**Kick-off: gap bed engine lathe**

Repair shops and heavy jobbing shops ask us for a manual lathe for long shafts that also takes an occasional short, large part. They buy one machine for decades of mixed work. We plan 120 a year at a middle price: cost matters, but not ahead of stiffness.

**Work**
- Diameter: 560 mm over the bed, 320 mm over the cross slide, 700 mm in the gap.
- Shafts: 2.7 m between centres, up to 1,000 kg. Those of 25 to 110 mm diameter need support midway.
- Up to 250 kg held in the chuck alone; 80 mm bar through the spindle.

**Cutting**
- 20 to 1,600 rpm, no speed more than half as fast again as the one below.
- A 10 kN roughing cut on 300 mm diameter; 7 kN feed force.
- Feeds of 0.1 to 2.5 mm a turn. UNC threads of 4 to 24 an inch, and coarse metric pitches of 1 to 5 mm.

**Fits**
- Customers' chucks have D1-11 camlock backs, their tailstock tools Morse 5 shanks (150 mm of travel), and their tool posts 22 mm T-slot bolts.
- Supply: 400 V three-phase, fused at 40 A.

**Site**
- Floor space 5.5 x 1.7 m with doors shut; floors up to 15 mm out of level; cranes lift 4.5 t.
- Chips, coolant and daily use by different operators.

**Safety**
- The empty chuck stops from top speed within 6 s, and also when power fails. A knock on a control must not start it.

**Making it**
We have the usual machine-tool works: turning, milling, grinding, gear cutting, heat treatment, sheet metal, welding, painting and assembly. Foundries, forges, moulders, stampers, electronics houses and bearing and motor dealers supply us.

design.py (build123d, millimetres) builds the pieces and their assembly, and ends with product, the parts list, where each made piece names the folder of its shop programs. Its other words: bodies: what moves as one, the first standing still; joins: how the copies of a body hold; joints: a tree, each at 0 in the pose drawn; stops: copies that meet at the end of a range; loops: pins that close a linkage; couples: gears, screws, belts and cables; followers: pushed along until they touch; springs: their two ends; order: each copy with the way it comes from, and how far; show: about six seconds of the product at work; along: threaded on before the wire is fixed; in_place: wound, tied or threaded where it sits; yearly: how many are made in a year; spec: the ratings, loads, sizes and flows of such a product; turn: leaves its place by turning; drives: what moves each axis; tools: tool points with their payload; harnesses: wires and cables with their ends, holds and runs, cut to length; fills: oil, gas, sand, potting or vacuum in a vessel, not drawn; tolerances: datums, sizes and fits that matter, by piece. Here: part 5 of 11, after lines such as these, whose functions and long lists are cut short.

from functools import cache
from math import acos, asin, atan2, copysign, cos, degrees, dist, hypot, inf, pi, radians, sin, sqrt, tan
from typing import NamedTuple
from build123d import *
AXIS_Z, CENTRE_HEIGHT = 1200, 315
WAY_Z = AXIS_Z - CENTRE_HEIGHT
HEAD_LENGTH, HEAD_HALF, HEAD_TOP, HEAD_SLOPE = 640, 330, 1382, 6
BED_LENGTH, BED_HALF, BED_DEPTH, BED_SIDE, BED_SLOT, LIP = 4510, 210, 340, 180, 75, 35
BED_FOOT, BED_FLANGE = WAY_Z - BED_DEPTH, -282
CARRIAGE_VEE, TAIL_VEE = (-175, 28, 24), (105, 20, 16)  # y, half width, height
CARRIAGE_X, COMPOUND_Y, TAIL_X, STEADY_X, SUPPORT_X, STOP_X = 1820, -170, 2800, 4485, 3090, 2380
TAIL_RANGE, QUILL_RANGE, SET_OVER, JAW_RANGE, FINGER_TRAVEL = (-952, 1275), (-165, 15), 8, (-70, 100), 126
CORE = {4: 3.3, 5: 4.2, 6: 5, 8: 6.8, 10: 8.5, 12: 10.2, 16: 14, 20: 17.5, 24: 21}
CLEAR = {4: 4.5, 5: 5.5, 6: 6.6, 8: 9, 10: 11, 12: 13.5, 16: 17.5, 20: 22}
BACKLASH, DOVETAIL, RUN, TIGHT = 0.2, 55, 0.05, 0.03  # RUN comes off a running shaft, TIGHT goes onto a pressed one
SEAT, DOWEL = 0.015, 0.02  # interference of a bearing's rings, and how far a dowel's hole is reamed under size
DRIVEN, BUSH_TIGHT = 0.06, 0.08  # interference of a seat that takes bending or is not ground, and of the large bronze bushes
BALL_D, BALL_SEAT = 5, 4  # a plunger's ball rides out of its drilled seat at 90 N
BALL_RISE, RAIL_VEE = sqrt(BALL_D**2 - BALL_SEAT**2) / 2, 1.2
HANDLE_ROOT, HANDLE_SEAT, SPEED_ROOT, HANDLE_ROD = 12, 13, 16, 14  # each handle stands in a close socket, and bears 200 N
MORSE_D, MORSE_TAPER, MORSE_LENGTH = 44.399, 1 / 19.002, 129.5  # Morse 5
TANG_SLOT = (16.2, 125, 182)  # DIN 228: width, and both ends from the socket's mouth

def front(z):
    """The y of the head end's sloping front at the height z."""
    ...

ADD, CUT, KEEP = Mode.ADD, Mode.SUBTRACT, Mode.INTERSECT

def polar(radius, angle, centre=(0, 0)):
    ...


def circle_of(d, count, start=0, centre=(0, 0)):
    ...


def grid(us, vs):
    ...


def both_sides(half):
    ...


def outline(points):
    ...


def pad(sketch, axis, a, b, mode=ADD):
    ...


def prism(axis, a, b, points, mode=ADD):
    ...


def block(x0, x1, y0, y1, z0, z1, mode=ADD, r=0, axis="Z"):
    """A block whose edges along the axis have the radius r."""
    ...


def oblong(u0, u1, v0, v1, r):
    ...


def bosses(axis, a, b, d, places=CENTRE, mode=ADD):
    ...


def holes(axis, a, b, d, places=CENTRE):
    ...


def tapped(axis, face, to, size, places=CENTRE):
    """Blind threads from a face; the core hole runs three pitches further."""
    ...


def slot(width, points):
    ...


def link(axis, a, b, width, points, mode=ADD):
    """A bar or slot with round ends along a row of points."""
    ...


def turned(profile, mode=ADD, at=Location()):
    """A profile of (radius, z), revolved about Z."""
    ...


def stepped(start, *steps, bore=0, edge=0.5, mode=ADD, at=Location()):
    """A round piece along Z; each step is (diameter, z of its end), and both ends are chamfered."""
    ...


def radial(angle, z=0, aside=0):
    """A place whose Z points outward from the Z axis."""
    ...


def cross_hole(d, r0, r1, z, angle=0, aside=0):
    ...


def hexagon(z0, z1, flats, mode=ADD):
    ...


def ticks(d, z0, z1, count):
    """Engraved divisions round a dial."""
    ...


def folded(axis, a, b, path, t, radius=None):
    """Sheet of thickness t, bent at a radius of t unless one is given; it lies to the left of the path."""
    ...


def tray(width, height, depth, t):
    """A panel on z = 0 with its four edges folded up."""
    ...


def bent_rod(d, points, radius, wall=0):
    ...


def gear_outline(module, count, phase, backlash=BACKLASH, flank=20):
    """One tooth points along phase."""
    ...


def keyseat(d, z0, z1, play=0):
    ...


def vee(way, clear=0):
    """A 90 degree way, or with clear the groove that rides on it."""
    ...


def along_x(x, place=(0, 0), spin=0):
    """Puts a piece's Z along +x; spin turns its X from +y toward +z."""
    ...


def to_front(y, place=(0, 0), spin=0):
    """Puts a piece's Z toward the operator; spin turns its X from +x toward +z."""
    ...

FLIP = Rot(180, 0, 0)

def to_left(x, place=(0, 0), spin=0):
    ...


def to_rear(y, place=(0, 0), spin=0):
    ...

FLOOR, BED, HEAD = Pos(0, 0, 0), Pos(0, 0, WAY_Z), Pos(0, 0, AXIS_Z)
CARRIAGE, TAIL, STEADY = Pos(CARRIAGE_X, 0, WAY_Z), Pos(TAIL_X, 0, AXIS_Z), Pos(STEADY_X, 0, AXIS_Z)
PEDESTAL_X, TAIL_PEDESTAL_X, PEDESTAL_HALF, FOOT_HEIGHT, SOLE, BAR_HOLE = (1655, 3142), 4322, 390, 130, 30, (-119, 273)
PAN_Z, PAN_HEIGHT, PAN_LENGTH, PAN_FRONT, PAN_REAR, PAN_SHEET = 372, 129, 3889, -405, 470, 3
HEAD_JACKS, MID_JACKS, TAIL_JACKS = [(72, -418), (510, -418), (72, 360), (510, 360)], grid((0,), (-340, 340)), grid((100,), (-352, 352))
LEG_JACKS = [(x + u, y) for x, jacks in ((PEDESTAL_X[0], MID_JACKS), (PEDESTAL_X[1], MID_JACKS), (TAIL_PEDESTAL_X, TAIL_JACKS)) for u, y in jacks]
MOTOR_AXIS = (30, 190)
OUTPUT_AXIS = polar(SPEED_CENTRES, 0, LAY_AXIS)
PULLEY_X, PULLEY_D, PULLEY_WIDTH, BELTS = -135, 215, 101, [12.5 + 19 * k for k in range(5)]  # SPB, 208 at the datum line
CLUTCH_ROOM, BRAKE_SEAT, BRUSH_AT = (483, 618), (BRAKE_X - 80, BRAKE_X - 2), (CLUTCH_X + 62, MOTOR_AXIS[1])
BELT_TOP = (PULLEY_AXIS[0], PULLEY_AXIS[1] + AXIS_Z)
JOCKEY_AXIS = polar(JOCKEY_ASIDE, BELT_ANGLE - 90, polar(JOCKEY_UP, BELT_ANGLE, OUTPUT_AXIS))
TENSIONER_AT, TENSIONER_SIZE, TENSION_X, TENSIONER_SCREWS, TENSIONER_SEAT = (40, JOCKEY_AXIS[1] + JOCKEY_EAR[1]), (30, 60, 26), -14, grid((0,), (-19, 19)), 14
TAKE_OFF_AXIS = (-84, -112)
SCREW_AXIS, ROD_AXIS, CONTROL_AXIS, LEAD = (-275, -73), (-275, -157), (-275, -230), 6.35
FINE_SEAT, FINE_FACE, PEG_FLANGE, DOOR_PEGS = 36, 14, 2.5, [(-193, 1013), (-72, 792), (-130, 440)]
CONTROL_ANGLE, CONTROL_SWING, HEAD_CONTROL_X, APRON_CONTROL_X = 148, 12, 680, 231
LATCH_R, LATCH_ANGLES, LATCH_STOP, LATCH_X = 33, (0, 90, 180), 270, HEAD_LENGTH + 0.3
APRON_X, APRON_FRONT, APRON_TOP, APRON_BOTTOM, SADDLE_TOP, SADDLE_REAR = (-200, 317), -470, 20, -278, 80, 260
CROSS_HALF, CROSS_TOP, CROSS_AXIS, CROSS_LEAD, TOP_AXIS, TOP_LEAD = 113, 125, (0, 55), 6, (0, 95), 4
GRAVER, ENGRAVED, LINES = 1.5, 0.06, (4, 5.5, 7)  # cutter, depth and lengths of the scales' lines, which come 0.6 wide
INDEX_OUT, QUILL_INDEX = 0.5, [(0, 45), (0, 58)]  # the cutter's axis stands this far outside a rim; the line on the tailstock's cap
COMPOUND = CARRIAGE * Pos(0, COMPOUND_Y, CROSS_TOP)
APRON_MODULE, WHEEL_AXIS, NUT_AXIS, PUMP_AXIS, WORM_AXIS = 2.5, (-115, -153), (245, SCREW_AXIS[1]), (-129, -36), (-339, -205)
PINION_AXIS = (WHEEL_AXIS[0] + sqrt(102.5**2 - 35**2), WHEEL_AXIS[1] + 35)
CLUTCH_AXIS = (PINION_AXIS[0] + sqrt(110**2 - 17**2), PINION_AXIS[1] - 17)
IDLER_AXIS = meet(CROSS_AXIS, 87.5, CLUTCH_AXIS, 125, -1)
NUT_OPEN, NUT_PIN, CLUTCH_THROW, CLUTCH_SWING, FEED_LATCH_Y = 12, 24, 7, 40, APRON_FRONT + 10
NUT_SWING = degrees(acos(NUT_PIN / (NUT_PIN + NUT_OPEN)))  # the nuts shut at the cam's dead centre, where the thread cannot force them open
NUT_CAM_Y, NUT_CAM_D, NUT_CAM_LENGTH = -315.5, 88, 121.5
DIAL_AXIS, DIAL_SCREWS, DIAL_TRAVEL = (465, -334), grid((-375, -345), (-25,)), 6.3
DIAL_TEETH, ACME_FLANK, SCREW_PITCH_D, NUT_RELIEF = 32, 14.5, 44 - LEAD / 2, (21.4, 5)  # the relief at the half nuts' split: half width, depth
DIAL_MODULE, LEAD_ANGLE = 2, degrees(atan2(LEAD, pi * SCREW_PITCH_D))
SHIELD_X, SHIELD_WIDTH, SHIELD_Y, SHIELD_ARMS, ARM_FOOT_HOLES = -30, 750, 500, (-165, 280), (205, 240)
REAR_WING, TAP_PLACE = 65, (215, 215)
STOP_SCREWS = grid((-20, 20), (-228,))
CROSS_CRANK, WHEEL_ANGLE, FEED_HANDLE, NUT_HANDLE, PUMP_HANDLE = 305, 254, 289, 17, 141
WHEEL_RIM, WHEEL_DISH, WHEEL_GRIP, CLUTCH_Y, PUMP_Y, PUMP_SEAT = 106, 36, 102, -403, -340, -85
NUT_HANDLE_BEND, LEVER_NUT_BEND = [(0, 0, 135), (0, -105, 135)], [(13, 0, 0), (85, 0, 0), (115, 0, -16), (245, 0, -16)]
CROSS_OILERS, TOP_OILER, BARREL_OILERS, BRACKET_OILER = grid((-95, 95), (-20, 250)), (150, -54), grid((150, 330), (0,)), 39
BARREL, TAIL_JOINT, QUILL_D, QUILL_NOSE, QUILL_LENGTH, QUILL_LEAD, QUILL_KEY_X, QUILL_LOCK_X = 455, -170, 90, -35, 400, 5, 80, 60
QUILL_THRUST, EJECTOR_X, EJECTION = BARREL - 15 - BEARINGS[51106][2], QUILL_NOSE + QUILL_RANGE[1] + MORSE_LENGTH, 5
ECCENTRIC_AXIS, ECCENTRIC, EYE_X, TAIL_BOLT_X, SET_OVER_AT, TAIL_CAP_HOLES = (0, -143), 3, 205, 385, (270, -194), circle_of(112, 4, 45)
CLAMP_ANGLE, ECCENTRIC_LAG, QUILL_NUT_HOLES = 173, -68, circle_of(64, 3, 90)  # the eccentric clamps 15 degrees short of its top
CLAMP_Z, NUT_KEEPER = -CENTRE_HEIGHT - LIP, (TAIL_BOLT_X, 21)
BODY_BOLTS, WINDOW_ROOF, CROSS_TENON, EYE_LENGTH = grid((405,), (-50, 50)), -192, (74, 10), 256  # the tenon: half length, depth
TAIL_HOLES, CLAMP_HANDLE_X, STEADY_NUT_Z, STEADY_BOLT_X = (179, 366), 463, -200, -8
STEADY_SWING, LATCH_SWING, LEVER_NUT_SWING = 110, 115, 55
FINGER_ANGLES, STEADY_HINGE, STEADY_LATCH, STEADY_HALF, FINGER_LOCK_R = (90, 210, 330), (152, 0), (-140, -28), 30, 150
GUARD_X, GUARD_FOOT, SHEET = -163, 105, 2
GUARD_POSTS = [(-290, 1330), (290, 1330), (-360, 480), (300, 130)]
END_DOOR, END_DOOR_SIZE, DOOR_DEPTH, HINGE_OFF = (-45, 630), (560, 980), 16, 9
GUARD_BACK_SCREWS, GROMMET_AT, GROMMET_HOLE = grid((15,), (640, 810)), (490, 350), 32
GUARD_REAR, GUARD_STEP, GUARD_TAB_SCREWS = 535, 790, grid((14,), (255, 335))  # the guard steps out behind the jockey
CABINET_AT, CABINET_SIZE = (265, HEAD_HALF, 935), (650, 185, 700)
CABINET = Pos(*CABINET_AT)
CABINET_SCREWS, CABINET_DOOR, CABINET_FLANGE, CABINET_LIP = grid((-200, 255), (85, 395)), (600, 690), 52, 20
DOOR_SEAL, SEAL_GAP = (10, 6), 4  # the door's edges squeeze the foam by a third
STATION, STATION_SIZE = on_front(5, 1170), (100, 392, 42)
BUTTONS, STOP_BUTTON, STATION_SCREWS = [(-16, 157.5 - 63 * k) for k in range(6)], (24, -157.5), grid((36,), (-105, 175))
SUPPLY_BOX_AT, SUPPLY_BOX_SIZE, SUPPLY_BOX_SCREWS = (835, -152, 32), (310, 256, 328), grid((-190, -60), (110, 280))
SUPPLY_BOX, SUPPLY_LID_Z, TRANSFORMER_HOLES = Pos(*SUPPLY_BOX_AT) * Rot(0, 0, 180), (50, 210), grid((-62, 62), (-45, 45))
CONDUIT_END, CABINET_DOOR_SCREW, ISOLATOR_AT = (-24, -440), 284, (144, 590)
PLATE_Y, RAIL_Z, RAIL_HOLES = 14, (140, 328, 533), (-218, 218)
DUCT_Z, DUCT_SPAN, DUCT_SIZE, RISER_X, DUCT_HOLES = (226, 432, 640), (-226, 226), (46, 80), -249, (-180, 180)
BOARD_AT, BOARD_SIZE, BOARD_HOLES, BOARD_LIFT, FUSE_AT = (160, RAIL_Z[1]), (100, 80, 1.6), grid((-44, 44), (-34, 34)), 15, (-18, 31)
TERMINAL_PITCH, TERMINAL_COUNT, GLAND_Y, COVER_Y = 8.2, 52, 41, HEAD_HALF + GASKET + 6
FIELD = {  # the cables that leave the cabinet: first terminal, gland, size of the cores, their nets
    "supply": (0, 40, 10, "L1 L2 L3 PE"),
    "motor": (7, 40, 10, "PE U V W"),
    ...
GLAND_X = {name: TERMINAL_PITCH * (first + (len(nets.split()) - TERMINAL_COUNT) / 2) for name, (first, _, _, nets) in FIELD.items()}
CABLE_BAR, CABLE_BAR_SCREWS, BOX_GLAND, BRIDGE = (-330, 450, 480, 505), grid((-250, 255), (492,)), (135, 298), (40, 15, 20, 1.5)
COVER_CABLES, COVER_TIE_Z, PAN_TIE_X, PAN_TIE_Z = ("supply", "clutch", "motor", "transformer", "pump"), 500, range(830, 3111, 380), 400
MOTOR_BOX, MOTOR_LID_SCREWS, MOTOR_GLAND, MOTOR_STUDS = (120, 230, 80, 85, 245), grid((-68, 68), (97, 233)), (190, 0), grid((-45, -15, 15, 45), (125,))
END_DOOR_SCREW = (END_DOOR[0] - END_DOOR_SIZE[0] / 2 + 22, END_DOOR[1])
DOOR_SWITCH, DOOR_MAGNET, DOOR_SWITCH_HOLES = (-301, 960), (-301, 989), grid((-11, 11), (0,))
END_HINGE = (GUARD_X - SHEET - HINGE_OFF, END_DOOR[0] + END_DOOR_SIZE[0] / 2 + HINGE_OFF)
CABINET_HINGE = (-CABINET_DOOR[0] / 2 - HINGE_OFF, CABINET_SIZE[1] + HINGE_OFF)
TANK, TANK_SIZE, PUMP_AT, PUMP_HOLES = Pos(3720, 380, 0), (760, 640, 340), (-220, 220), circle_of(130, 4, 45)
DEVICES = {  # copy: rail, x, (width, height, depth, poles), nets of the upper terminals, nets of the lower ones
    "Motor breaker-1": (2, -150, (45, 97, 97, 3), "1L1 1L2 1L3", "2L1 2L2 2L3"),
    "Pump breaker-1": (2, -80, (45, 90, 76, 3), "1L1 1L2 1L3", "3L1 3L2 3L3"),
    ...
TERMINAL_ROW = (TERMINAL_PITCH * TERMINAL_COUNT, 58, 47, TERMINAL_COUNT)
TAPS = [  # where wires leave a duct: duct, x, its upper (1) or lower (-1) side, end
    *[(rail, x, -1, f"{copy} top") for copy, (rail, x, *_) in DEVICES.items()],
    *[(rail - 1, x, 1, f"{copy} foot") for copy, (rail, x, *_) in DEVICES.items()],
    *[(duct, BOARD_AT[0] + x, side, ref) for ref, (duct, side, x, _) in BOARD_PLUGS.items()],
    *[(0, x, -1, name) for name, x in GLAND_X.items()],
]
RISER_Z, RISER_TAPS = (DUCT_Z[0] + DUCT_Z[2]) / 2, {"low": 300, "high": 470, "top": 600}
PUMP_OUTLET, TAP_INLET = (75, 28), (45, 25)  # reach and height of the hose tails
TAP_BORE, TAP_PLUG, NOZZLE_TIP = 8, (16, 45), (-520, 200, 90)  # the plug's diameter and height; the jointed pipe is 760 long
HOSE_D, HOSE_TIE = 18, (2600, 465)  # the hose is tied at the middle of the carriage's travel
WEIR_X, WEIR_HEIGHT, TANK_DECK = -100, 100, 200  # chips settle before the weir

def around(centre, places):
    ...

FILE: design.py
def thread_dial_housing_casting():
    x, y = DIAL_AXIS[0] - APRON_X[1], DIAL_AXIS[1]
    block(0, 14, -392, -312, -58, 14, r=8, axis="X")
    block(10, x, -330, -312, -56, 12)
    block(x - 48, x + 48, y - 42, y + 30, -48, 34, r=16)
    bosses("Z", -64.8, -48, 40, [(x, y)])
    bosses("Y", y - 48, y - 40, 26, [(x, -22)])
    block(x - 34, x + 34, y + 14, y + 30, -38, 24, CUT, r=8, axis="Y")


def make_thread_dial_housing():
    with BuildPart() as p:  # set back, as for plain turning; at the other end of its slots the wheel meshes with the leadscrew
        thread_dial_housing_casting()
        holes("Z", -65, 34, 16, [(DIAL_AXIS[0] - APRON_X[1], DIAL_AXIS[1])])
        for place in DIAL_SCREWS:
            link("X", 0, 14, CLEAR[10], [place, (place[0] - DIAL_TRAVEL, place[1])], CUT)
    return p.part


def make_thread_dial():
    with BuildPart() as p:
        stepped(-115, (14 + DRIVEN, -99), (16 - RUN, 0), (78, 10), edge=1)
        ticks(78, 3, 10, 8)
    return p.part


def make_thread_dial_wheel():
    with BuildPart() as p:
        module = DIAL_MODULE / cos(radians(LEAD_ANGLE))
        twist = degrees(16 * tan(radians(LEAD_ANGLE)) / (module * DIAL_TEETH / 2))  # the teeth lean by the leadscrew's lead angle
        add(Solid.extrude_linear_with_rotation(Pos(0, 0, -8) * gear_outline(module, DIAL_TEETH, -twist / 2, flank=ACME_FLANK), (0, 0, 0), (0, 0, 16), twist))
        holes("Z", -8, 8, 14)
    return p.part


def make_bed_stop():
    with BuildPart() as p:
        prism("X", -36, 36, [(-316, -72, 4), (-302, -72), (-302, -LIP + 1), (-BED_HALF - RUN, -LIP + 1), (-BED_HALF - RUN, 0), (-203, 0), (-177, 26), (-173, 26), (-155, 8), (-146, 8),
                             (-146, 34, 8), (-195, 34, 8), (-215, 12), (-316, 12, 10)])
        holes("Z", -LIP, 12, CLEAR[10], STOP_SCREWS)
        holes("Z", 1, 12, 17, STOP_SCREWS)
    return p.part


def make_bed_stop_jaw():
    with BuildPart() as p:
        prism("X", -36, 36, [(-248, -LIP - 18), (-186, -LIP - 18), (-186, -LIP), (-240, -LIP), (-240, -LIP + 1), (-248, -LIP + 1)])
        holes("Z", -LIP - 18, -LIP, 10, STOP_SCREWS)
    return p.part


@cache
def make_shield_arm():
    with BuildPart() as p:
        folded("X", -20, 20, [(185, 0), (SHIELD_Y + SHEET + 8, 0), (SHIELD_Y + SHEET + 8, 420)], 8, 12)
        holes("Z", 0, 8, CLEAR[10], grid((0,), ARM_FOOT_HOLES))
    return p.part


def make_splash_shield():
    with BuildPart() as p:  # its lower lip drips into the pan
        folded("X", -SHIELD_WIDTH / 2, SHIELD_WIDTH / 2, [(-60, -260), (0, -200), (0, 524), (-25, 524)], SHEET)
        for x in SHIELD_ARMS:
            block(x - SHIELD_X - 21, x - SHIELD_X + 21, -SHEET, 0, -1, 21, CUT, r=1, axis="Y")
    return p.part


def make_coolant_tap():
    with BuildPart() as p:
        stepped(-16, (12, 0), (34, 60), (22, 72), edge=1)
        bosses("Y", 0, TAP_INLET[0], 14, [(0, TAP_INLET[1])])
        holes("Y", 0, TAP_INLET[0], TAP_BORE, [(0, TAP_INLET[1])])
        holes("Z", TAP_INLET[1] - 6, 72, TAP_BORE + 1)
        holes("X", -17, 17, TAP_PLUG[0], [(0, TAP_PLUG[1])])
        bent_rod(14, [(0, 0, 70), (0, 0, 150), (-60, NOZZLE_TIP[1], 150), (*NOZZLE_TIP[:2], 150), NOZZLE_TIP], 35, 7 - TAP_BORE / 2)  # laid back along the shield
    return p.part


def make_tap_plug():
    with BuildPart() as p:  # shut while its wing lies level
        stepped(-17, (TAP_PLUG[0] - RUN, 19))
        link("Z", 19, 30, 8, [(-16, 0), (16, 0)])
        cross_hole(TAP_BORE, -9, 9, 0)
    return p.part


# ---------------------------------------------------------------- tailstock
def tailstock_base_casting():
    sole = -CENTRE_HEIGHT
    prism("X", 85, 435, both_sides([(135, sole), (135, TAIL_JOINT, 10)]))
    block(105, 232, -78, 78, sole, TAIL_JOINT - 22, CUT, r=15)
    block(345, 435, -85, 85, -250, WINDOW_ROOF, CUT, r=10, axis="X")
    block(246, 331, -95, 78, sole, -230, CUT, r=15)

def make_tailstock_base():
    with BuildPart() as p:
        sole, (x, z) = -CENTRE_HEIGHT, SET_OVER_AT
        tailstock_base_casting()
        prism("X", 85, 435, around((0, sole), vee(TAIL_VEE, 2)), CUT)
        block(x - 25, x + 25, -30 - SET_OVER, 30 + SET_OVER, z - 22, TAIL_JOINT, CUT, r=6)
        block(x - 25, x + 25, -CROSS_TENON[0] - SET_OVER - 1, CROSS_TENON[0] + SET_OVER + 1, TAIL_JOINT - CROSS_TENON[1] - 1, TAIL_JOINT, CUT, r=6)
        for u, v in BODY_BOLTS:
            link("Z", WINDOW_ROOF, TAIL_JOINT, CLEAR[16], [(u, v - SET_OVER), (u, v + SET_OVER)], CUT)
        link("Z", sole, TAIL_JOINT, 24, [(EYE_X, -SET_OVER), (EYE_X, SET_OVER)], CUT)
        holes("Z", sole, -250, 20.2, [(TAIL_BOLT_X, 0)])
        holes("Z", -257, TAIL_JOINT, 26, [(TAIL_BOLT_X, 0)])  # seat of the lever nut
        holes("Z", WINDOW_ROOF, TAIL_JOINT, 8, [NUT_KEEPER])
        holes("Y", -135, 135, 16, [SET_OVER_AT])
        for side in (-1, 1):
            holes("Y", side * 80, side * 135, 20, [SET_OVER_AT])
    return p.part


def tailstock_body_casting():
    x, z = SET_OVER_AT
    prism("X", 0, BARREL, both_sides([(65, -60, 14), (65, 66, 22)]))
    prism("Y", -65, 65, [(0, -60), (45, -60), (0, -52)], CUT)
    prism("X", 100, 425, both_sides([(84, TAIL_JOINT), (84, TAIL_JOINT + 3), (52, -72, 30), (52, -55)]))
    block(x - 25 + RUN, x + 25 - RUN, -30, 30, z - 20, TAIL_JOINT, r=7)  # tongue for the set-over screws
    block(x - 25 + RUN, x + 25 - RUN, -CROSS_TENON[0], CROSS_TENON[0], TAIL_JOINT - CROSS_TENON[1], TAIL_JOINT, r=7)  # keeps the body square
    bosses("Y", 60, 85, 40, [(QUILL_LOCK_X, 0)])
    block(114, 411, -38, 38, -118, -68, CUT, r=10)
    for x0, x1 in ((114, 165), (310, 350)):
        block(x0, x1, -52, 52, TAIL_JOINT, -110, CUT, r=10)


def make_tailstock_body():
    with BuildPart() as p:
        tailstock_body_casting()
        holes("X", 0, BARREL, QUILL_D)
        holes("Y", 0, 85, 16, [(QUILL_LOCK_X, 0)])
        holes("Z", -60, 0, 10, [(QUILL_KEY_X, 0)])
        tapped("X", BARREL, BARREL - 21, 8, TAIL_CAP_HOLES)
        stepped(150, (18, EYE_X), (30, 425), edge=0, mode=CUT, at=along_x(0, ECCENTRIC_AXIS))
        block(EYE_X - 14.1, EYE_X + 14.1, -25.1, 25.1, TAIL_JOINT, -112, CUT, r=5)
        holes("Y", -90, 0, 8, [(x, ECCENTRIC_AXIS[1]) for x in TAIL_HOLES])
        holes("Y", -90, -45, 26, [(x, ECCENTRIC_AXIS[1]) for x in TAIL_HOLES])
        holes("Z", 0, 66, 6, BARREL_OILERS)
        tapped("Z", TAIL_JOINT, TAIL_JOINT + 24, 16, BODY_BOLTS)
    return p.part


def morse(length):
    return [(0, 0), (MORSE_D / 2, 0), ((MORSE_D - length * MORSE_TAPER) / 2, length), (0, length)]


def make_quill():
    with BuildPart() as p:
        key = QUILL_KEY_X - QUILL_NOSE
        stepped(0, (QUILL_D - 0.03, QUILL_LENGTH), bore=30, edge=2)
        turned(morse(MORSE_LENGTH + 6), CUT)  # Morse 5
        width, start, end = TANG_SLOT
        extrude(Rot(0, 0, 45) * (Plane.YZ * slot(width, [(0, start + width / 2), (0, end - width / 2)])), QUILL_D, both=True, mode=CUT)  # for tang and drift
        holes("Z", QUILL_LENGTH - 52, QUILL_LENGTH, 42)
        link("X", QUILL_D / 2 - 5, QUILL_D, 10.1, [(0, key - QUILL_RANGE[1] - EJECTION), (0, key - QUILL_RANGE[0])], CUT)
        tapped("Z", QUILL_LENGTH, QUILL_LENGTH - 23, 8, QUILL_NUT_HOLES)
    return p.part


def make_quill_nut():
    with BuildPart() as p:  # Tr24x5, left hand
        stepped(-50, (42 - RUN, 0), (84, 12), bore=24)
        holes("Z", 0, 12, CLEAR[8], QUILL_NUT_HOLES)
        holes("Z", 3.5, 12, 14, QUILL_NUT_HOLES)
    return p.part


def make_quill_screw():
    with BuildPart() as p:
        stepped(EJECTOR_X, (24, QUILL_THRUST - 12), (46, QUILL_THRUST), (30, QUILL_THRUST + 10.5), (20 - RUN, 534.8))
        keyseat(20, 502, 520)
        tapped("Z", 534.8, 519, 8)
    return p.part


def make_tailstock_cap():
    with BuildPart() as p:
        block(-56, 56, -56, 56, 0, 15, r=24)
        bosses("Z", -15, 0, QUILL_D - RUN)
        holes("Z", -15, 15, 20)
        holes("Z", 0, 15, CLEAR[8], TAIL_CAP_HOLES)
        holes("Z", 6, 15, 14, TAIL_CAP_HOLES)
        link("Z", 14.7, 15, GRAVER, QUILL_INDEX, CUT)
    return p.part


def make_live_centre_body():
    with BuildPart() as p:
        turned(morse(MORSE_LENGTH))  # Morse 5
        turned([(0, 0), (MORSE_D / 2, 0), (MORSE_D / 2, -6), (37, -6, 3), (37, -56), (28, -68), (0, -68)])
        holes("Z", -68, -20, 36 + RUN)
    return p.part


def make_live_centre_point():
    with BuildPart() as p:
        turned([(0, -20.1), (18, -20.1), (18, -74), (0, -74 - 18 / tan(radians(30)))])
    return p.part


def make_quill_lock_screw():
    with BuildPart() as p:  # behind the barrel
        stepped(QUILL_D / 2, (12, 50), (16, 90), (40, 116))
        cross_hole(10, -20, 20, 103)
        cross_hole(HANDLE_ROOT, HANDLE_SEAT, 21, 103)
    return p.part


def make_clamp_eccentric():
    with BuildPart() as p:
        stepped(EYE_X + 14.2, (30 - RUN, TAIL_HOLES[1] - 4.1), (24, TAIL_HOLES[1] + 4.1), (30 - RUN, 425.2), (44, 478), edge=0)
        bosses("Z", EYE_X - 14, EYE_X + 16, 23.9, [polar(ECCENTRIC, ECCENTRIC_LAG)])
        bosses("Z", 152, EYE_X - 14, 17.85)
        stepped(-12, (CORE[10], -7), (10, 10), (HANDLE_ROD, 23), edge=0, mode=CUT, at=radial(0, CLAMP_HANDLE_X))
    return p.part


def make_clamp_handle():
    with BuildPart() as p:
        stepped(-4, (10, 10), (HANDLE_ROD - 2 * RUN, 72), (12, 90))
    return p.part


def make_eye_bolt():
    with BuildPart() as p:
        block(-14, 14, -25, 25, -24, 24, r=6)
        stepped(-EYE_LENGTH, (20, -20), edge=1)
        link("X", -14, 14, 23.95, [(-4, 0), (4, 0)], CUT)
    return p.part


@cache
def make_clamp_plate():
    with BuildPart() as p:  # it hangs between two nuts, which set where its lever grips
        prism("X", -40, 40, both_sides([(108, -25, 4), (108, 0), (BED_SLOT - 10, 0), (BED_SLOT - 10, 8)]))
        holes("Z", -25, 8, 21)
    return p.part


@cache
def make_clamp_stud():
    with BuildPart() as p:
        stepped(-52, (20, 178), edge=1.5)
    return p.part


def make_lever_nut():
    with BuildPart() as p:
        stepped(-6, (26 - RUN, 0), (50, 48), bore=20)
        cross_hole(HANDLE_ROD - DRIVEN, 12, 25, 36)
    return p.part


def make_lever_nut_handle():
    with BuildPart() as p:
        bent_rod(HANDLE_ROD, LEVER_NUT_BEND, 30)
    return p.part


# ---------------------------------------------------------------- steady
def finger_bosses(angles):
    for angle in angles:
        prism("X", -STEADY_HALF, STEADY_HALF, [(*polar(across, angle + 90, polar(out, angle)), 6) for out, across in ((80, -28), (200, -28), (200, 28), (80, 28))])
    holes("X", -STEADY_HALF, STEADY_HALF, 150)


def finger_holes(angles):
    for angle in angles:
        stepped(60, (30, 200), edge=0, mode=CUT, at=along_x(0) * radial(angle))  # M30
    holes("X", 0, STEADY_HALF, 10, [polar(FINGER_LOCK_R, angle) for angle in angles])


def steady_base_casting():
    sole, half = -CENTRE_HEIGHT, STEADY_HALF
    prism("X", -half, half, both_sides([(118, sole + 10), (112, -190, 40), (135, -60), (156, -44, 8), (156, 0)]))
    block(-105, half - 5, -135, 135, sole, sole + 26, r=8)
    bosses("X", -half, half, 36, [STEADY_HINGE])
    block(-half, half, 140, STEADY_HINGE[0] + 18, -36, 0, r=4, axis="X")
    finger_bosses(FINGER_ANGLES[1:])
    block(-half, half, -62, 62, STEADY_NUT_Z, -118, CUT, r=12, axis="X")


def make_steady_base():
    with BuildPart() as p:
        sole, half = -CENTRE_HEIGHT, STEADY_HALF
        steady_base_casting()
        finger_holes(FINGER_ANGLES[1:])
        prism("X", -105, half, around((0, sole), vee(TAIL_VEE, 2)), CUT)
        holes("Z", sole, STEADY_NUT_Z, CLEAR[20], [(STEADY_BOLT_X, 0)])
        block(-12.1, 12.1, STEADY_HINGE[0] - 30, 175, -20, 20, CUT)
        block(-7.1, 7.1, -160, STEADY_LATCH[0] + 14, STEADY_LATCH[1] - 14, 0, CUT)
        holes("X", -half, half, 12 - DOWEL, [STEADY_HINGE])
        holes("X", -half, half, 12 - DOWEL, [STEADY_LATCH])
    return p.part


def steady_top_casting():
    half = STEADY_HALF
    prism("X", -half, half, [(-156, 0), (130, 0), (118, 30, 20), (28, 185), (-28, 185), (-118, 22), (-156, 22, 4)])
    link("X", -12, 12, 30, [STEADY_HINGE, (105, 32)])
    link("X", -12, 12, 16, [STEADY_HINGE, polar(18, STEADY_SWING - degrees(asin(12 / 18)), STEADY_HINGE)])  # heel, on which it rests when open
    finger_bosses(FINGER_ANGLES[:1])
    block(-7, 7, -160, STEADY_LATCH[0] + 7, 0, 30, CUT)


def make_steady_top():
    with BuildPart() as p:
        steady_top_casting()
        finger_holes(FINGER_ANGLES[:1])
        holes("X", -STEADY_HALF, STEADY_HALF, 12.05, [STEADY_HINGE])
    return p.part


@cache
def make_steady_finger():
    with BuildPart() as p:
        stepped(40, (24, 75), (30, 204), (32, 248), edge=1.5)
        stepped(40, (12, 56), (11.7, 58), edge=0, mode=CUT)
        holes("Z", 210, 248, 8, circle_of(38, 10))
    return p.part


@cache
def make_finger_tip():
    with BuildPart() as p:
        turned([(0, 10), (6, 10), (12, 24), (12, 40), (6 + TIGHT / 2, 40), (6 + TIGHT / 2, 54), (0, 54)])
    return p.part


def make_swing_bolt():
    with BuildPart() as p:  # DIN 444
        bosses("X", -7, 7, 24)
        stepped(8, (12, 78))
        holes("X", -7, 7, 12 + RUN)
    return p.part


def make_knurled_nut():
    with BuildPart() as p:
        stepped(0, (22, 14), (32, 26), bore=12, edge=1)
    return p.part


# ---------------------------------------------------------------- guards, boxes and tank
def guard_path():
    return [(GUARD_REAR, GUARD_FOOT), (GUARD_REAR, GUARD_STEP), (HEAD_HALF - 1, GUARD_STEP), (HEAD_HALF - 1, HEAD_TOP), (-HEAD_HALF, HEAD_TOP), (front(GUARD_FOOT), GUARD_FOOT)]


def make_end_guard():
    with BuildPart() as p:
        folded("X", 0, -GUARD_X - 2, guard_path(), SHEET)
        with BuildSketch(Plane(Pos(-GUARD_X, 0, 0) * STATION * Pos(*CONDUIT_END) * Pos(0, 9))):
            SlotCenterToCenter(18, 34, rotation=90)
        extrude(amount=10, both=True, mode=CUT)
    return p.part


def make_guard_side():
    with BuildPart() as p:
        (y, z), (width, height) = END_DOOR, END_DOOR_SIZE
        prism("X", -SHEET, 0, [(*corner, 2 * SHEET) for corner in guard_path()])
        block(-SHEET, 0, front(0), GUARD_REAR + 1, 0, GUARD_FOOT + 3 * SHEET, CUT)
        folded("Y", front(GUARD_FOOT) + 2.5 * SHEET, GUARD_REAR - 1.5 * SHEET, [(-SHEET, GUARD_FOOT + 10), (-SHEET, GUARD_FOOT), (-GUARD_X - 2, GUARD_FOOT)], SHEET)  # the guard's floor
        block(-SHEET, 0, y - width / 2 + 45, y + width / 2 - 20, z - height / 2 + 20, z + height / 2 - 20, CUT, r=15, axis="X")
        holes("X", -SHEET, 0, 100, [(0, AXIS_Z)])
        holes("X", -SHEET, 0, CLEAR[8], [*GUARD_POSTS, END_DOOR_SCREW])
        holes("X", -SHEET, 0, CLEAR[4], around(DOOR_SWITCH, DOOR_SWITCH_HOLES))
        holes("X", -SHEET, 0, 13, [DOOR_SWITCH])
        for k in range(8):  # vents
            link("X", -SHEET, 0, 6, [(-270, 1150 + 20 * k), (-90, 1150 + 20 * k)], CUT)
    return p.part


def make_guard_back():
    with BuildPart() as p:  # shuts the belts off from the recess behind the bed
        inner, outer, low, high = BED_HALF + 1, HEAD_HALF - 1, BED_FOOT + 2, AXIS_Z - 217
        wing, (z0, z1) = COVER_Y + 10, (GUARD_TAB_SCREWS[0][1] - 20, GUARD_TAB_SCREWS[1][1] + 20)
        prism("X", 0, SHEET, [(inner, low), (HEAD_HALF + 1, low), (HEAD_HALF + 1, z1 + 3), (wing, z1 + 3), (wing, z0 - 3), (HEAD_HALF + 1, z0 - 3), (HEAD_HALF + 1, GUARD_FOOT),
                              (GUARD_REAR, GUARD_FOOT, 4), (GUARD_REAR, GUARD_STEP, 4), (outer, GUARD_STEP), (outer, high), (inner, high, 18)])
        folded("Z", z0, z1, [(0, wing + 10), (0, COVER_Y), (28, COVER_Y)], SHEET)
        holes("Y", COVER_Y, COVER_Y + SHEET, CLEAR[4], GUARD_TAB_SCREWS)
        folded("Z", WAY_Z + BED_FLANGE + 5, WAY_Z - LIP - 2, [(0, outer), (0, BED_SIDE), (28, BED_SIDE)], SHEET)
        holes("Y", BED_SIDE, BED_SIDE + SHEET, CLEAR[8], GUARD_BACK_SCREWS)
        holes("X", 0, SHEET, GROMMET_HOLE, [GROMMET_AT])
    return p.part


def make_grommet():
    with BuildPart() as p:
        stepped(-3, (GROMMET_HOLE + 8, 0), (GROMMET_HOLE, SHEET), (GROMMET_HOLE + 8, SHEET + 3), bore=GROMMET_HOLE - 7, edge=1)
    return p.part


@cache
def make_guard_post():
    with BuildPart() as p:
        hexagon(0, -GUARD_X, 19)
        stepped(-15, (10, 1))
        tapped("Z", -GUARD_X, -GUARD_X - 16, 8)
    return p.part


def door(width, height, screw, depth=DOOR_DEPTH):
    tray(width, height, depth, SHEET)
    holes("Z", 0, SHEET, CLEAR[8], [(screw, 0)])


def make_end_door():
    with BuildPart() as p:
        door(*END_DOOR_SIZE, END_DOOR_SCREW[0] - END_DOOR[0])
        holes("Z", 0, SHEET, CLEAR[12], around((-END_DOOR[0], -END_DOOR[1]), DOOR_PEGS))
        holes("Z", 0, SHEET, CLEAR[4], around((DOOR_MAGNET[0] - END_DOOR[0], DOOR_MAGNET[1] - END_DOOR[1]), DOOR_SWITCH_HOLES))
    return p.part


def switch_block():
    block(-18, 18, -13, 13, 0, 13, r=3)
    holes("Z", 0, 8, 4, DOOR_SWITCH_HOLES)


def make_door_switch():
    with BuildPart() as p:
        switch_block()
        bosses("Z", -14, 0, 12)
    return p.part


def make_door_magnet():
    with BuildPart() as p:
        switch_block()
    return p.part


def make_cabinet_door():
    with BuildPart() as p:  # its corners are welded shut
        door(*CABINET_DOOR, CABINET_DOOR_SCREW, DOOR_DEPTH - SEAL_GAP)
    return p.part


def make_door_seal():
    with BuildPart() as p:
        (wide, thick), (w, h) = DOOR_SEAL, (size / 2 + 1.5 for size in CABINET_DOOR)
        block(-w, w, -h, h, -thick, 0)
        block(wide - w, w - wide, wide - h, h - wide, -thick, 0, CUT)
    return p.part


def hinge_half(z0, z1):
    stepped(z0, (14, z1))
    block(0, HINGE_OFF, -4, 4, z0 + 1, z1 - 1)


@cache
def make_hinge_pin_half():
    with BuildPart() as p:
        hinge_half(-40, 0)
        stepped(-1, (8 - RUN, 28))
    return p.part


@cache
def make_hinge_socket_half():
    with BuildPart() as p:
        hinge_half(0, 40)
        holes("Z", 0, 30, 8)
    return p.part


@cache
def make_door_screw():
    with BuildPart() as p:
        stepped(-26, (8, 0), (20, 8), edge=1)
        block(-10, 10, -1, 1, 5, 8, CUT)
    return p.part


def box_wrap(size, flange):
    """Back on y = 0, two sides, and a return flange on each; the end plates close it above and below."""
    width, depth, height = size
    w = width / 2
    folded("Z", SHEET, height - SHEET, [(-w + flange, depth), (-w, depth), (-w, 0), (w, 0), (w, depth), (w - flange, depth)], SHEET)


def box_end(size):
    block(-size[0] / 2, size[0] / 2, 0, size[1], 0, SHEET, r=2 * SHEET)


def make_cabinet_shell():
    with BuildPart() as p:
        box_wrap(CABINET_SIZE, CABINET_FLANGE)
        holes("Y", 0, SHEET, CLEAR[10], CABINET_SCREWS)
        holes("X", -CABINET_SIZE[0] / 2, -CABINET_SIZE[0] / 2 + SHEET, 22.5, [ISOLATOR_AT])
        holes("Y", CABINET_SIZE[1] - SHEET, CABINET_SIZE[1], CLEAR[8], [(CABINET_DOOR_SCREW, CABINET_SIZE[2] / 2)])
    return p.part


def cabinet_end(lip):
    """A lip is folded between the shell's flanges, and closes the frame for the door's seal."""
    half, depth = CABINET_SIZE[0] / 2 - CABINET_FLANGE - 0.2, CABINET_SIZE[1]
    box_end(CABINET_SIZE)
    block(-half - SHEET, half + SHEET, depth - 3 * SHEET, depth, 0, SHEET, CUT)
    folded("X", -half, half, around((depth, 0), lip), SHEET)


def make_cabinet_roof():
    with BuildPart() as p:
        cabinet_end([(0, SHEET - CABINET_LIP), (0, SHEET), (-10, SHEET)])
    return p.part


def make_cabinet_floor():
    with BuildPart() as p:
        cabinet_end([(-10, 0), (0, 0), (0, CABINET_LIP)])
        for name, (_, gland, _, _) in FIELD.items():
            holes("Z", 0, SHEET, gland + 0.4, [(GLAND_X[name], GLAND_Y)])
    return p.part


def make_mounting_plate():
    with BuildPart() as p:
        riser = grid((RISER_X,), [RISER_Z + along for along in DUCT_HOLES])
        block(-272, 272, 0, 3, 40, 670, r=5, axis="Y")
        holes("Y", 0, 3, CLEAR[10], CABINET_SCREWS)
        holes("Y", 0, 3, 4, [*grid(RAIL_HOLES, RAIL_Z), *grid(DUCT_HOLES, DUCT_Z), *riser, *around(BOARD_AT, BOARD_HOLES)])
    return p.part


@cache
def make_plate_spacer():
    with BuildPart() as p:
        stepped(0, (24, PLATE_Y - SHEET), bore=13)
    return p.part


@cache
def make_din_rail():
    with BuildPart() as p:  # 35 x 7.5
        prism("X", -225, 225, both_sides([(13.5, 0), (13.5, 6.5), (17.5, 6.5), (17.5, 7.5), (12.5, 7.5), (12.5, 1)]))
        holes("Z", 0, 1, CLEAR[4], grid(RAIL_HOLES, (0,)))
    return p.part


def rail_device(width, height, depth, poles):
    """A unit that clips over the rail's lips, with a row of terminals above and below."""
    h = height / 2
    prism("X", -width / 2, width / 2, both_sides([(17.5, 7.5), (17.5, 6.5), (16.9, 6.5), (17.6, 3), (h, 3), (h, 0.7 * depth), (0.55 * h, 0.7 * depth), (0.55 * h, depth)]))
    places = [(width * ((k + 0.5) / poles - 0.5), 0.5 * depth) for k in range(poles)]
    for side in (-1, 1):
        holes("Y", side * h, side * (h - 10), 5, places)
    holes("Z", 0.7 * depth - 4, 0.7 * depth, 5, [(x, side * 0.78 * h) for x, _ in places for side in (-1, 1)])


def make_motor_breaker():
    with BuildPart() as p:
        rail_device(*DEVICES["Motor breaker-1"][2])
    return p.part


def make_pump_breaker():
    with BuildPart() as p:
        rail_device(*DEVICES["Pump breaker-1"][2])
    return p.part


@cache
def make_control_breaker():
    with BuildPart() as p:
        rail_device(*DEVICES["Control breaker-1"][2])
    return p.part


@cache
def make_main_contactor():
    with BuildPart() as p:
        rail_device(*DEVICES["Main contactor-1"][2])
    return p.part


@cache
def make_small_contactor():
    with BuildPart() as p:
        rail_device(*DEVICES["Small contactor-1"][2])
    return p.part


def make_safety_relay():
    with BuildPart() as p:
        rail_device(*DEVICES["Safety relay-1"][2])
    return p.part


def make_arming_relay():
    with BuildPart() as relay:
        rail_device(*DEVICES["Arming relay-1"][2])
    return relay.part


def make_terminal_row():
    with BuildPart() as p:
        rail_device(*TERMINAL_ROW)
    return p.part


def wiring_duct(windows):
    """Fingers are broken out at each window (x, side)."""
    half, high = DUCT_SIZE[0] / 2, DUCT_SIZE[1]
    wall = [(0, 0), (0, high - 8), (2, high - 6), (2, high - 2), (1.5, high - 2), (1.5, high), (3.5, high), (3.5, high - 7), (1.5, high - 9), (1.5, 1.5)]
    prism("X", *DUCT_SPAN, both_sides([(half - inward, z) for inward, z in wall]))
    for side in (-1, 1):
        broken = [x for x in range(-220, 221, 20) if any(abs(x - at) < 28 for at, where in windows if where == side)]
        for places, width in ((range(-210, 211, 20), 8), (broken, 14)):
            if places:
                pad(Sketch([outline(oblong(x - width / 2, x + width / 2, 12, high, 0)) for x in places]), "Y", 0, -side * half, CUT)
    holes("Z", 0, 1.5, CLEAR[4], grid(DUCT_HOLES, (0,)))


@cache
def make_lower_duct():
    with BuildPart() as p:  # the two lower ones are cut alike
        wiring_duct([(x, side) for duct, x, side, _ in TAPS if duct < 2])
    return p.part


@cache
def make_outer_duct():
    with BuildPart() as p:  # the uppermost and the upright one are cut alike
        wiring_duct([*[(x, side) for duct, x, side, _ in TAPS if duct == 2], *[(z - RISER_Z, -1) for z in DUCT_Z], *[(z - RISER_Z, 1) for z in RISER_TAPS.values()]])
    return p.part


@cache
def make_duct_lid():
    with BuildPart() as p:
        half, high = DUCT_SIZE[0] / 2, DUCT_SIZE[1]
        prism("X", *DUCT_SPAN, both_sides([(half - 1.5, high), (half - 1.5, high - 2), (half - 2, high - 2), (half - 1.3, high - 5), (half - 0.2, high - 5), (half - 0.2, high + 1.5)]))
    return p.part


def make_rectifier_board():
    with BuildPart() as p:
        length, width, thick = BOARD_SIZE
        block(-length / 2, length / 2, -width / 2, width / 2, 0, thick)
        holes("Z", 0, thick, 4.3, BOARD_HOLES)
        holes("Z", 0, thick, 2.7, around(FUSE_AT, [(11.25, 0)]))  # peg of the fuse holder
    return p.part


@cache
def make_board_pillar():
    with BuildPart() as p:
        hexagon(-BOARD_LIFT, 0, 7)
        stepped(-BOARD_LIFT - 6, (4, 1 - BOARD_LIFT))
        holes("Z", -9, 0, 4)
    return p.part


@cache
def make_earth_stud():
    with BuildPart() as p:
        stepped(0, (14, 3), (6, 16))
    return p.part


@cache
def make_tie_bridge():
    with BuildPart() as p:  # a ring of rectangular tube, welded on; a cable tie passes through it
        length, high, wide, wall = BRIDGE
        block(-length / 2, length / 2, -wide / 2, wide / 2, 0, high, r=2 * wall, axis="Y")
        block(wall - length / 2, length / 2 - wall, -wide / 2, wide / 2, wall, high - wall, CUT, r=wall, axis="Y")
    return p.part


def make_cable_bar():
    with BuildPart() as p:  # keeps the cables in the end guard off the belts
        block(-3, 0, *CABLE_BAR, r=6, axis="X")
        holes("X", -3, 0, CLEAR[10], CABLE_BAR_SCREWS)
    return p.part


def make_isolator_body():
    with BuildPart() as p:
        block(-32, 32, -36, 36, -70, -SHEET, r=4)
        stepped(-SHEET - 1, (22, 8), edge=0)
        holes("Z", -20, 8, 8 + RUN)
    return p.part


def make_isolator_knob():
    with BuildPart() as p:
        stepped(-19.9, (8, 8.1), (20, 14))
        block(-4, 4, -9, 9, 13, 30, r=2)
    return p.part


def button_station_casting():
    w, h, deep = STATION_SIZE[0] / 2, STATION_SIZE[1] / 2, STATION_SIZE[2]
    block(-w, w, -h, h, 0, deep, r=10)
    fillet(edges().group_by(Axis.Z)[-1], 4)
    block(-w + 5, w - 5, -h + 8, h - 8, 0, deep - 5, CUT, r=6)
    bosses("Z", 0, deep - 4, 20, STATION_SCREWS)


def make_button_station():
    with BuildPart() as p:
        h, deep = STATION_SIZE[1] / 2, STATION_SIZE[2]
        button_station_casting()
        holes("Z", 0, deep, 22.3, [*BUTTONS, STOP_BUTTON])
        holes("Z", 0, deep, CLEAR[6], STATION_SCREWS)
        holes("Z", deep - 7, deep, 11, STATION_SCREWS)
        holes("Y", -h, -h + 8, 32, [(CONDUIT_END[0], 20)])
    return p.part


def make_conduit():
    with BuildPart() as p:
        x, y = CONDUIT_END
        bent_rod(32, [(x, -STATION_SIZE[1] / 2 + 8, 20), (x, y, 20), (x, y, -40)], 48, wall=1.5)
    return p.part


@cache
def make_button_body():
    with BuildPart() as p:
        stepped(-30, (22, 0), (30, 9), edge=1)
        holes("Z", 1, 9, 20 + RUN)
    return p.part


@cache
def make_ring_nut():
    with BuildPart() as p:
        stepped(0, (29, 6), bore=22)
        holes("Z", 0, 6, 3, circle_of(30, 8))
    return p.part


@cache
def make_button_cap():
    with BuildPart() as p:
        stepped(4, (20, 13), edge=1)
    return p.part


def make_stop_mushroom():
    with BuildPart() as p:
        turned([(0, 4), (10, 4), (10, 16), (20, 18), (20, 28, 6), (0, 30)])
    return p.part


@cache
def make_pilot_lamp():
    with BuildPart() as p:
        turned([(0, -30), (11, -30), (11, 0), (15, 0), (15, 6), (11, 6), (11, 15, 6), (0, 15)])
    return p.part


def make_supply_box():
    with BuildPart() as p:
        width, depth, height = SUPPLY_BOX_SIZE
        folded("Z", SHEET, height - SHEET, [(-width / 2, depth), (-width / 2, 0), (width / 2, 0), (width / 2, depth)], SHEET)
        holes("X", width / 2 - SHEET, width / 2, CLEAR[10], [(-y, z) for y, z in SUPPLY_BOX_SCREWS])
        holes("X", -width / 2, width / 2, 4, [(depth - 10, z) for z in SUPPLY_LID_Z])
        holes("Y", 0, SHEET, 20.4, [BOX_GLAND])
    return p.part


@cache
def make_box_spacer():
    with BuildPart() as p:
        stepped(0, (25, SUPPLY_BOX_AT[0] - SUPPLY_BOX_SIZE[0] / 2 - HEAD_LENGTH), bore=CLEAR[10])
    return p.part


@cache
def make_supply_box_end():
    with BuildPart() as p:
        box_end(SUPPLY_BOX_SIZE)
    return p.part


def make_supply_box_lid():
    with BuildPart() as p:
        width, _, height = SUPPLY_BOX_SIZE
        tray(width + 2 * SHEET, height + 2 * SHEET + 1, 22, SHEET)
        holes("X", -width, width, CLEAR[4], [(z - height / 2, 14) for z in SUPPLY_LID_Z])
    return p.part


def make_transformer():
    with BuildPart() as p:
        block(-75, 75, -60, 60, 0, 3, r=4)
        block(-75, 75, -28, 28, 3, 132)
        block(-48, 48, -55, 55, 30, 105, r=18)
        block(-50, 50, -12, 12, 132, 155)
        holes("Z", 0, 3, CLEAR[6], TRANSFORMER_HOLES)
    return p.part


def make_coolant_tank():
    with BuildPart() as p:
        length, width, height = TANK_SIZE
        folded("X", -length / 2 + SHEET, length / 2 - SHEET, [(-width / 2 + 20, height), (-width / 2, height), (-width / 2, 0), (width / 2, 0), (width / 2, height), (width / 2 - TANK_DECK, height)], SHEET)
        holes("Z", height - SHEET, height, 102, [PUMP_AT])
        holes("Z", height - SHEET, height, CLEAR[6], around(PUMP_AT, PUMP_HOLES))
    return p.part


@cache
def make_tank_end():
    with BuildPart() as p:
        block(0, SHEET, -TANK_SIZE[1] / 2, TANK_SIZE[1] / 2, 0, TANK_SIZE[2], r=2 * SHEET, axis="X")
    return p.part


def make_tank_weir():
    with BuildPart() as p:
        half = TANK_SIZE[1] / 2 - SHEET
        prism("X", 0, SHEET, both_sides([(half, SHEET, SHEET), (half, WEIR_HEIGHT)]))
    return p.part


def make_tank_strainer():
    with BuildPart() as p:
        length, width, _ = TANK_SIZE
        block(-length / 2, length / 2, -width / 2, width / 2 - TANK_DECK + 15, 0, 1.5, r=8)
        pad(Sketch([Pos(*place) * slot(3, [(0, -40), (0, 40)]) for place in grid(range(-336, 337, 24), (-170, -80, 10))]), "Z", 0, 1.5, CUT)
    return p.part


def make_coolant_pump():
    with BuildPart() as p:
        stepped(-280, (98, -230), (60, 0), (150, 8), (84, 50), (112, 190), edge=3)
        block(-30, 30, 50, 90, 100, 165, r=5, axis="Y")
        bosses("X", -PUMP_OUTLET[0], 0, 26, [(0, PUMP_OUTLET[1])])
        holes("Z", -280, PUMP_OUTLET[1] + 10, 24)
        holes("X", -PUMP_OUTLET[0], 0, TAP_BORE, [(0, PUMP_OUTLET[1])])
        holes("Z", 0, 8, CLEAR[6], PUMP_HOLES)
    return p.part


# ---------------------------------------------------------------- places that several copies share
def up(place, z):
    """The place that lies z further along this one's axis."""
    return place * Pos(0, 0, z)


def grub(place, angle, z, seat):
    """A radial set screw, 12 long, whose tip bears on the diameter seat."""
    return up(place * radial(angle, z), seat / 2 + 12)


def front_first(places):
    return sorted(places, key=lambda place: place[1] > 0)


def hub_at(frame, s):
    return frame * to_front(s.face, s.lever, s.handle)


def crank_at(frame, s):
    return frame * to_front(s.crank_y, s.lever, s.crank_angle)


def fork_at(frame, s):
    return frame * Pos(s.x, *s.rail)


def ball_at(frame, s):
    return fork_at(frame, s) * Pos(0, RAIL_VEE - s.bar / 2 - BALL_D / 2 / sin(radians(60)), 0)


HANDLE, CROSS_PIN = radial(0, 13), radial(90, 7) * Pos(0, 0, -18)
JACKS = [Pos(*place) for place in HEAD_JACKS + front_first(LEG_JACKS)]
NECKS = [Pos(x, 0, PAN_Z + PAN_SHEET) for x in (*PEDESTAL_X, TAIL_PEDESTAL_X)]
PULLEYS, JOCKEY = [along_x(PULLEY_X, OUTPUT_AXIS), along_x(PULLEY_X, BELT_TOP)], along_x(PULLEY_X, JOCKEY_AXIS)
TENSIONER, TENSION_LINE = to_left(0, TENSIONER_AT), (TENSION_X, TENSIONER_AT[1])
MOTOR, FEED_LAY, FEED_INPUT, TAKE_OFF = along_x(HEAD_LENGTH, MOTOR_AXIS), BED * along_x(0, ROD_AXIS, 90), BED * along_x(0, SCREW_AXIS, 270), HEAD * along_x(0, TAKE_OFF_AXIS)
CONTROL = BED * along_x(0, CONTROL_AXIS)
HEAD_CONTROL, MID_CONTROL, APRON_CONTROL = (CONTROL * Pos(0, 0, x) for x in (HEAD_CONTROL_X, SUPPORT_X + 15.2, CARRIAGE_X + APRON_CONTROL_X))
CONTROL_LATCHES = [CONTROL * Pos(*polar(LATCH_R, angle)) for angle in LATCH_ANGLES]
APRON_LEVER, ROD_ENTRY = CARRIAGE * Pos(APRON_CONTROL_X + 16, *CONTROL_AXIS), CARRIAGE * along_x(APRON_X[0], ROD_AXIS)
CROSS_SCREW, TOP_SCREW, WHEEL_SHAFT = CARRIAGE * to_front(0, CROSS_AXIS, CROSS_CRANK), COMPOUND * along_x(0, TOP_AXIS, 90), CARRIAGE * to_front(0, WHEEL_AXIS, WHEEL_ANGLE)
PINION, FEED_CLUTCH, IDLER = (CARRIAGE * to_front(0, axis) for axis in (PINION_AXIS, CLUTCH_AXIS, IDLER_AXIS))
FEED_LEVER, NUT_LEVER, PUMP_LEVER = (CARRIAGE * to_front(APRON_FRONT, axis, angle) for axis, angle in ((IDLER_AXIS, FEED_HANDLE), (NUT_AXIS, NUT_HANDLE), (PUMP_AXIS, PUMP_HANDLE)))

NUT_CAM, PUMP_CAM, OIL_PUMP = CARRIAGE * to_front(NUT_CAM_Y, NUT_AXIS, NUT_SWING), CARRIAGE * to_front(PUMP_Y, PUMP_AXIS), CARRIAGE * Pos(PUMP_AXIS[0], PUMP_Y, PUMP_SEAT)
NUT_PINS = [NUT_CAM * Pos(*polar(side * (NUT_PIN + NUT_OPEN), 90 - NUT_SWING)) for side in (1, -1)]
APRON_LATCHES = [up(IDLER * radial(90, -FEED_LATCH_Y), (20 - RUN) / 2), up(NUT_CAM * radial(-NUT_SWING, 7), NUT_CAM_D / 2)]
QUILL, QUILL_SCREW, TAIL_CLAMP, QUILL_LOCK = TAIL * along_x(QUILL_NOSE, spin=270), TAIL * along_x(0, spin=270), TAIL * along_x(0, ECCENTRIC_AXIS, CLAMP_ANGLE), TAIL * to_rear(0, (QUILL_LOCK_X, 0))
END_LEAF = Pos(GUARD_X - SHEET - DOOR_DEPTH, *END_DOOR) * Plane.YZ.location
CABINET_LEAF = CABINET * to_front(CABINET_SIZE[1] + DOOR_DEPTH, (0, CABINET_SIZE[2] / 2))
END_HINGES, CABINET_HINGES = [Pos(*END_HINGE, END_DOOR[1] + z) for z in (-360, 360)], [CABINET * Pos(*CABINET_HINGE, z) for z in (110, 590)]
RAILS = [CABINET * to_rear(PLATE_Y + 3, (0, z)) for z in RAIL_Z]
ON_RAIL = {name: RAILS[rail] * Pos(x, 0, 0) for name, (rail, x, *_) in DEVICES.items()}
DUCTS = [*[CABINET * to_rear(PLATE_Y + 3, (0, z)) for z in DUCT_Z], CABINET * to_rear(PLATE_Y + 3, (RISER_X, RISER_Z), 90)]
BOARD = CABINET * to_rear(PLATE_Y + 3 + BOARD_LIFT, BOARD_AT)
GLANDS = {name: CABINET * Pos(x, GLAND_Y) * FLIP for name, x in GLAND_X.items()} | {"box": SUPPLY_BOX * to_front(0, BOX_GLAND)}
GLANDED = {size: [name for name in GLANDS if FIELD.get(name, FIELD["transformer"])[1] == size] for size in (20, 40)}
BRUSH, MOTOR_ENTRY = to_rear(COVER_Y, BRUSH_AT), MOTOR * Pos(*MOTOR_GLAND, MOTOR_BOX[4])
EARTH_STUDS = [CABINET * Pos(-260, 110, SHEET), CABINET_LEAF * Pos(-215, -290, SHEET), SUPPLY_BOX * Pos(40, 215, SHEET)]
TRANSFORMER = SUPPLY_BOX * Pos(0, 120, SHEET + 3)  # it stands on four more of these studs
BRIDGES = [  # a cable lies along a bridge's X
    *[to_rear(COVER_Y, (CABINET_AT[0] + GLAND_X[name], COVER_TIE_Z), 270) for name in COVER_CABLES],
    Pos(SUPPLY_BOX_AT[0] - BOX_GLAND[0], 150, PAN_Z) * Rot(0, 0, 270) * FLIP,
    *[to_rear(PAN_REAR, (x, PAN_TIE_Z)) for x in PAN_TIE_X],
    to_rear(PAN_REAR, HOSE_TIE, 90),
]
COOLANT_PUMP, TAP = TANK * Pos(*PUMP_AT, TANK_SIZE[2]), CARRIAGE * Pos(*TAP_PLACE, REAR_WING)
ISOLATOR, PANEL = CABINET * to_left(-CABINET_SIZE[0] / 2, ISOLATOR_AT), STATION * Pos(0, 0, STATION_SIZE[2])
